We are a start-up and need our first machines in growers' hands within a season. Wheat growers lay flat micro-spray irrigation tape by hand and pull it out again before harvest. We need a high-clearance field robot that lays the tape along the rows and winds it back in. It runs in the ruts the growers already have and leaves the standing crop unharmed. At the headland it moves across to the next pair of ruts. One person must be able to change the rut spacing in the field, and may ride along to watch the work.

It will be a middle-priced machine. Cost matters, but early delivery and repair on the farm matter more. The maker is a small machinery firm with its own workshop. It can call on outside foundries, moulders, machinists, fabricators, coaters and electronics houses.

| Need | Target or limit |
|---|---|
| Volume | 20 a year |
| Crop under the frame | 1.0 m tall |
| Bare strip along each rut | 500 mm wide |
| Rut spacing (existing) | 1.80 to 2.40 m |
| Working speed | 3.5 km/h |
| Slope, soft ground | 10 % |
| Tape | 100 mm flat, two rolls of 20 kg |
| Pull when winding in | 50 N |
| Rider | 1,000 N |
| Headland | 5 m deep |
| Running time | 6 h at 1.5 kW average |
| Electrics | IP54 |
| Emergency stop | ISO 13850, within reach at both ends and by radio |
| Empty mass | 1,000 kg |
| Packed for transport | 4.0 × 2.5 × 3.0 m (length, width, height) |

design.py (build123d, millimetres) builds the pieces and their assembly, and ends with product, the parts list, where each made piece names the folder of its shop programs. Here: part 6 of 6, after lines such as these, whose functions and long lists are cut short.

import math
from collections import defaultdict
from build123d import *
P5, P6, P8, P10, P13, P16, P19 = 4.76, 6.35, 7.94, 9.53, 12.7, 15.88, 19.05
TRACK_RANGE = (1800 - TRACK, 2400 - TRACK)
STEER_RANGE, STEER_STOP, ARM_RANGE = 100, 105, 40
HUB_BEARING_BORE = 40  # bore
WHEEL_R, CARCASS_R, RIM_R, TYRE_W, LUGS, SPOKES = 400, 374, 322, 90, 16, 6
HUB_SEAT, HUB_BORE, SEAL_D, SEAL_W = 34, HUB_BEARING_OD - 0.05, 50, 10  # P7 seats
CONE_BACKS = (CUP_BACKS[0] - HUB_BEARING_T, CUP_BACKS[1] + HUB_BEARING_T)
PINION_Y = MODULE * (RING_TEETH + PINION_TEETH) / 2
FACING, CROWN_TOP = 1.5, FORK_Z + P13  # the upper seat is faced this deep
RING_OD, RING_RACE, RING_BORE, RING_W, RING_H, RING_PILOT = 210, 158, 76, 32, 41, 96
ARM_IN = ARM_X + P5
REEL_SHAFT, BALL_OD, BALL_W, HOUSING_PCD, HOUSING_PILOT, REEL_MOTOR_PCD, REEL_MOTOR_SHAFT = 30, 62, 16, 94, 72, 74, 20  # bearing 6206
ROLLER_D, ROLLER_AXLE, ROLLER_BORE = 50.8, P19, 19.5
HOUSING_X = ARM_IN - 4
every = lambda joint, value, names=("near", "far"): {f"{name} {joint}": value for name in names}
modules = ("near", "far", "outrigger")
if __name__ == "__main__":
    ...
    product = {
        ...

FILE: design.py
        "tolerances": {
            "Axle": {"datums": [[SEAL_D / 2 - 2, 0, CONE_BACKS[1]]], "features": [{"at": [0, 0, 0], "d": HUB_BEARING_BORE, "size": "h6", "ra": 0.8}]},
            "Bearing housing": {"datums": [[48, 0, ARM_IN]], "features": [{"at": [0, 0, z], "size": "H7", "position": 0.08, "ra": 1.6} for z in (-BALL_W / 2, HOUSING_X + BALL_W / 2)]},
            "Reel shaft": {"datums": [[17, 0, 0]], "features": [{"at": [0, 0, z], "d": REEL_SHAFT, "size": [0, 0.015], "ra": 0.8} for z in (-BALL_W / 2, HOUSING_X + BALL_W / 2)]},  # a light drive fit, up to k6
            "Ring seat": {"datums": [[RING_RACE / 2 - 4, 0, FACING], [0, 0, P13 / 2]], "features": [{"at": [0, y, P13 / 2], "size": "H7", "position": 0.05} for y in (0, -PINION_Y)]},
        },
        "show": [
            {"move": {"roll": -900, "far reel": -350, "near reel": -350, "far guide roller": round(math.degrees(900 / (ROLLER_D / 2)))}, "seconds": 2, "steady": True},  # lays tape along the row
            {"move": every("arm", ARM_RANGE), "seconds": 1},  # lifts the reels at the headland
            {"move": every("steering", 90, modules), "seconds": 1},
            {"move": {"track": TRACK_RANGE[1], "outrigger wheel": -math.degrees(TRACK_RANGE[1] / WHEEL_R)}, "seconds": 1},  # widens the track for the next bed
            {"move": {**every("steering", 0, modules), **every("arm", 10)}, "seconds": 1},  # the guide leads when it winds in, and is carried clear of the clods
            {"move": {"roll": 0, "far reel": 0, "near reel": 0, "far guide roller": 0}, "seconds": 1.5, "steady": True},  # winds the tape in
        ],
        # The hours are with the generator, three on the battery alone; the IP number is that of the electrics, as frame and chains are open
        "spec": {"grams": 760000, "volts": 48, "watts": 1500, "run_hours": 6, "ip": 54, "use": "vehicle, outdoor"},
    }
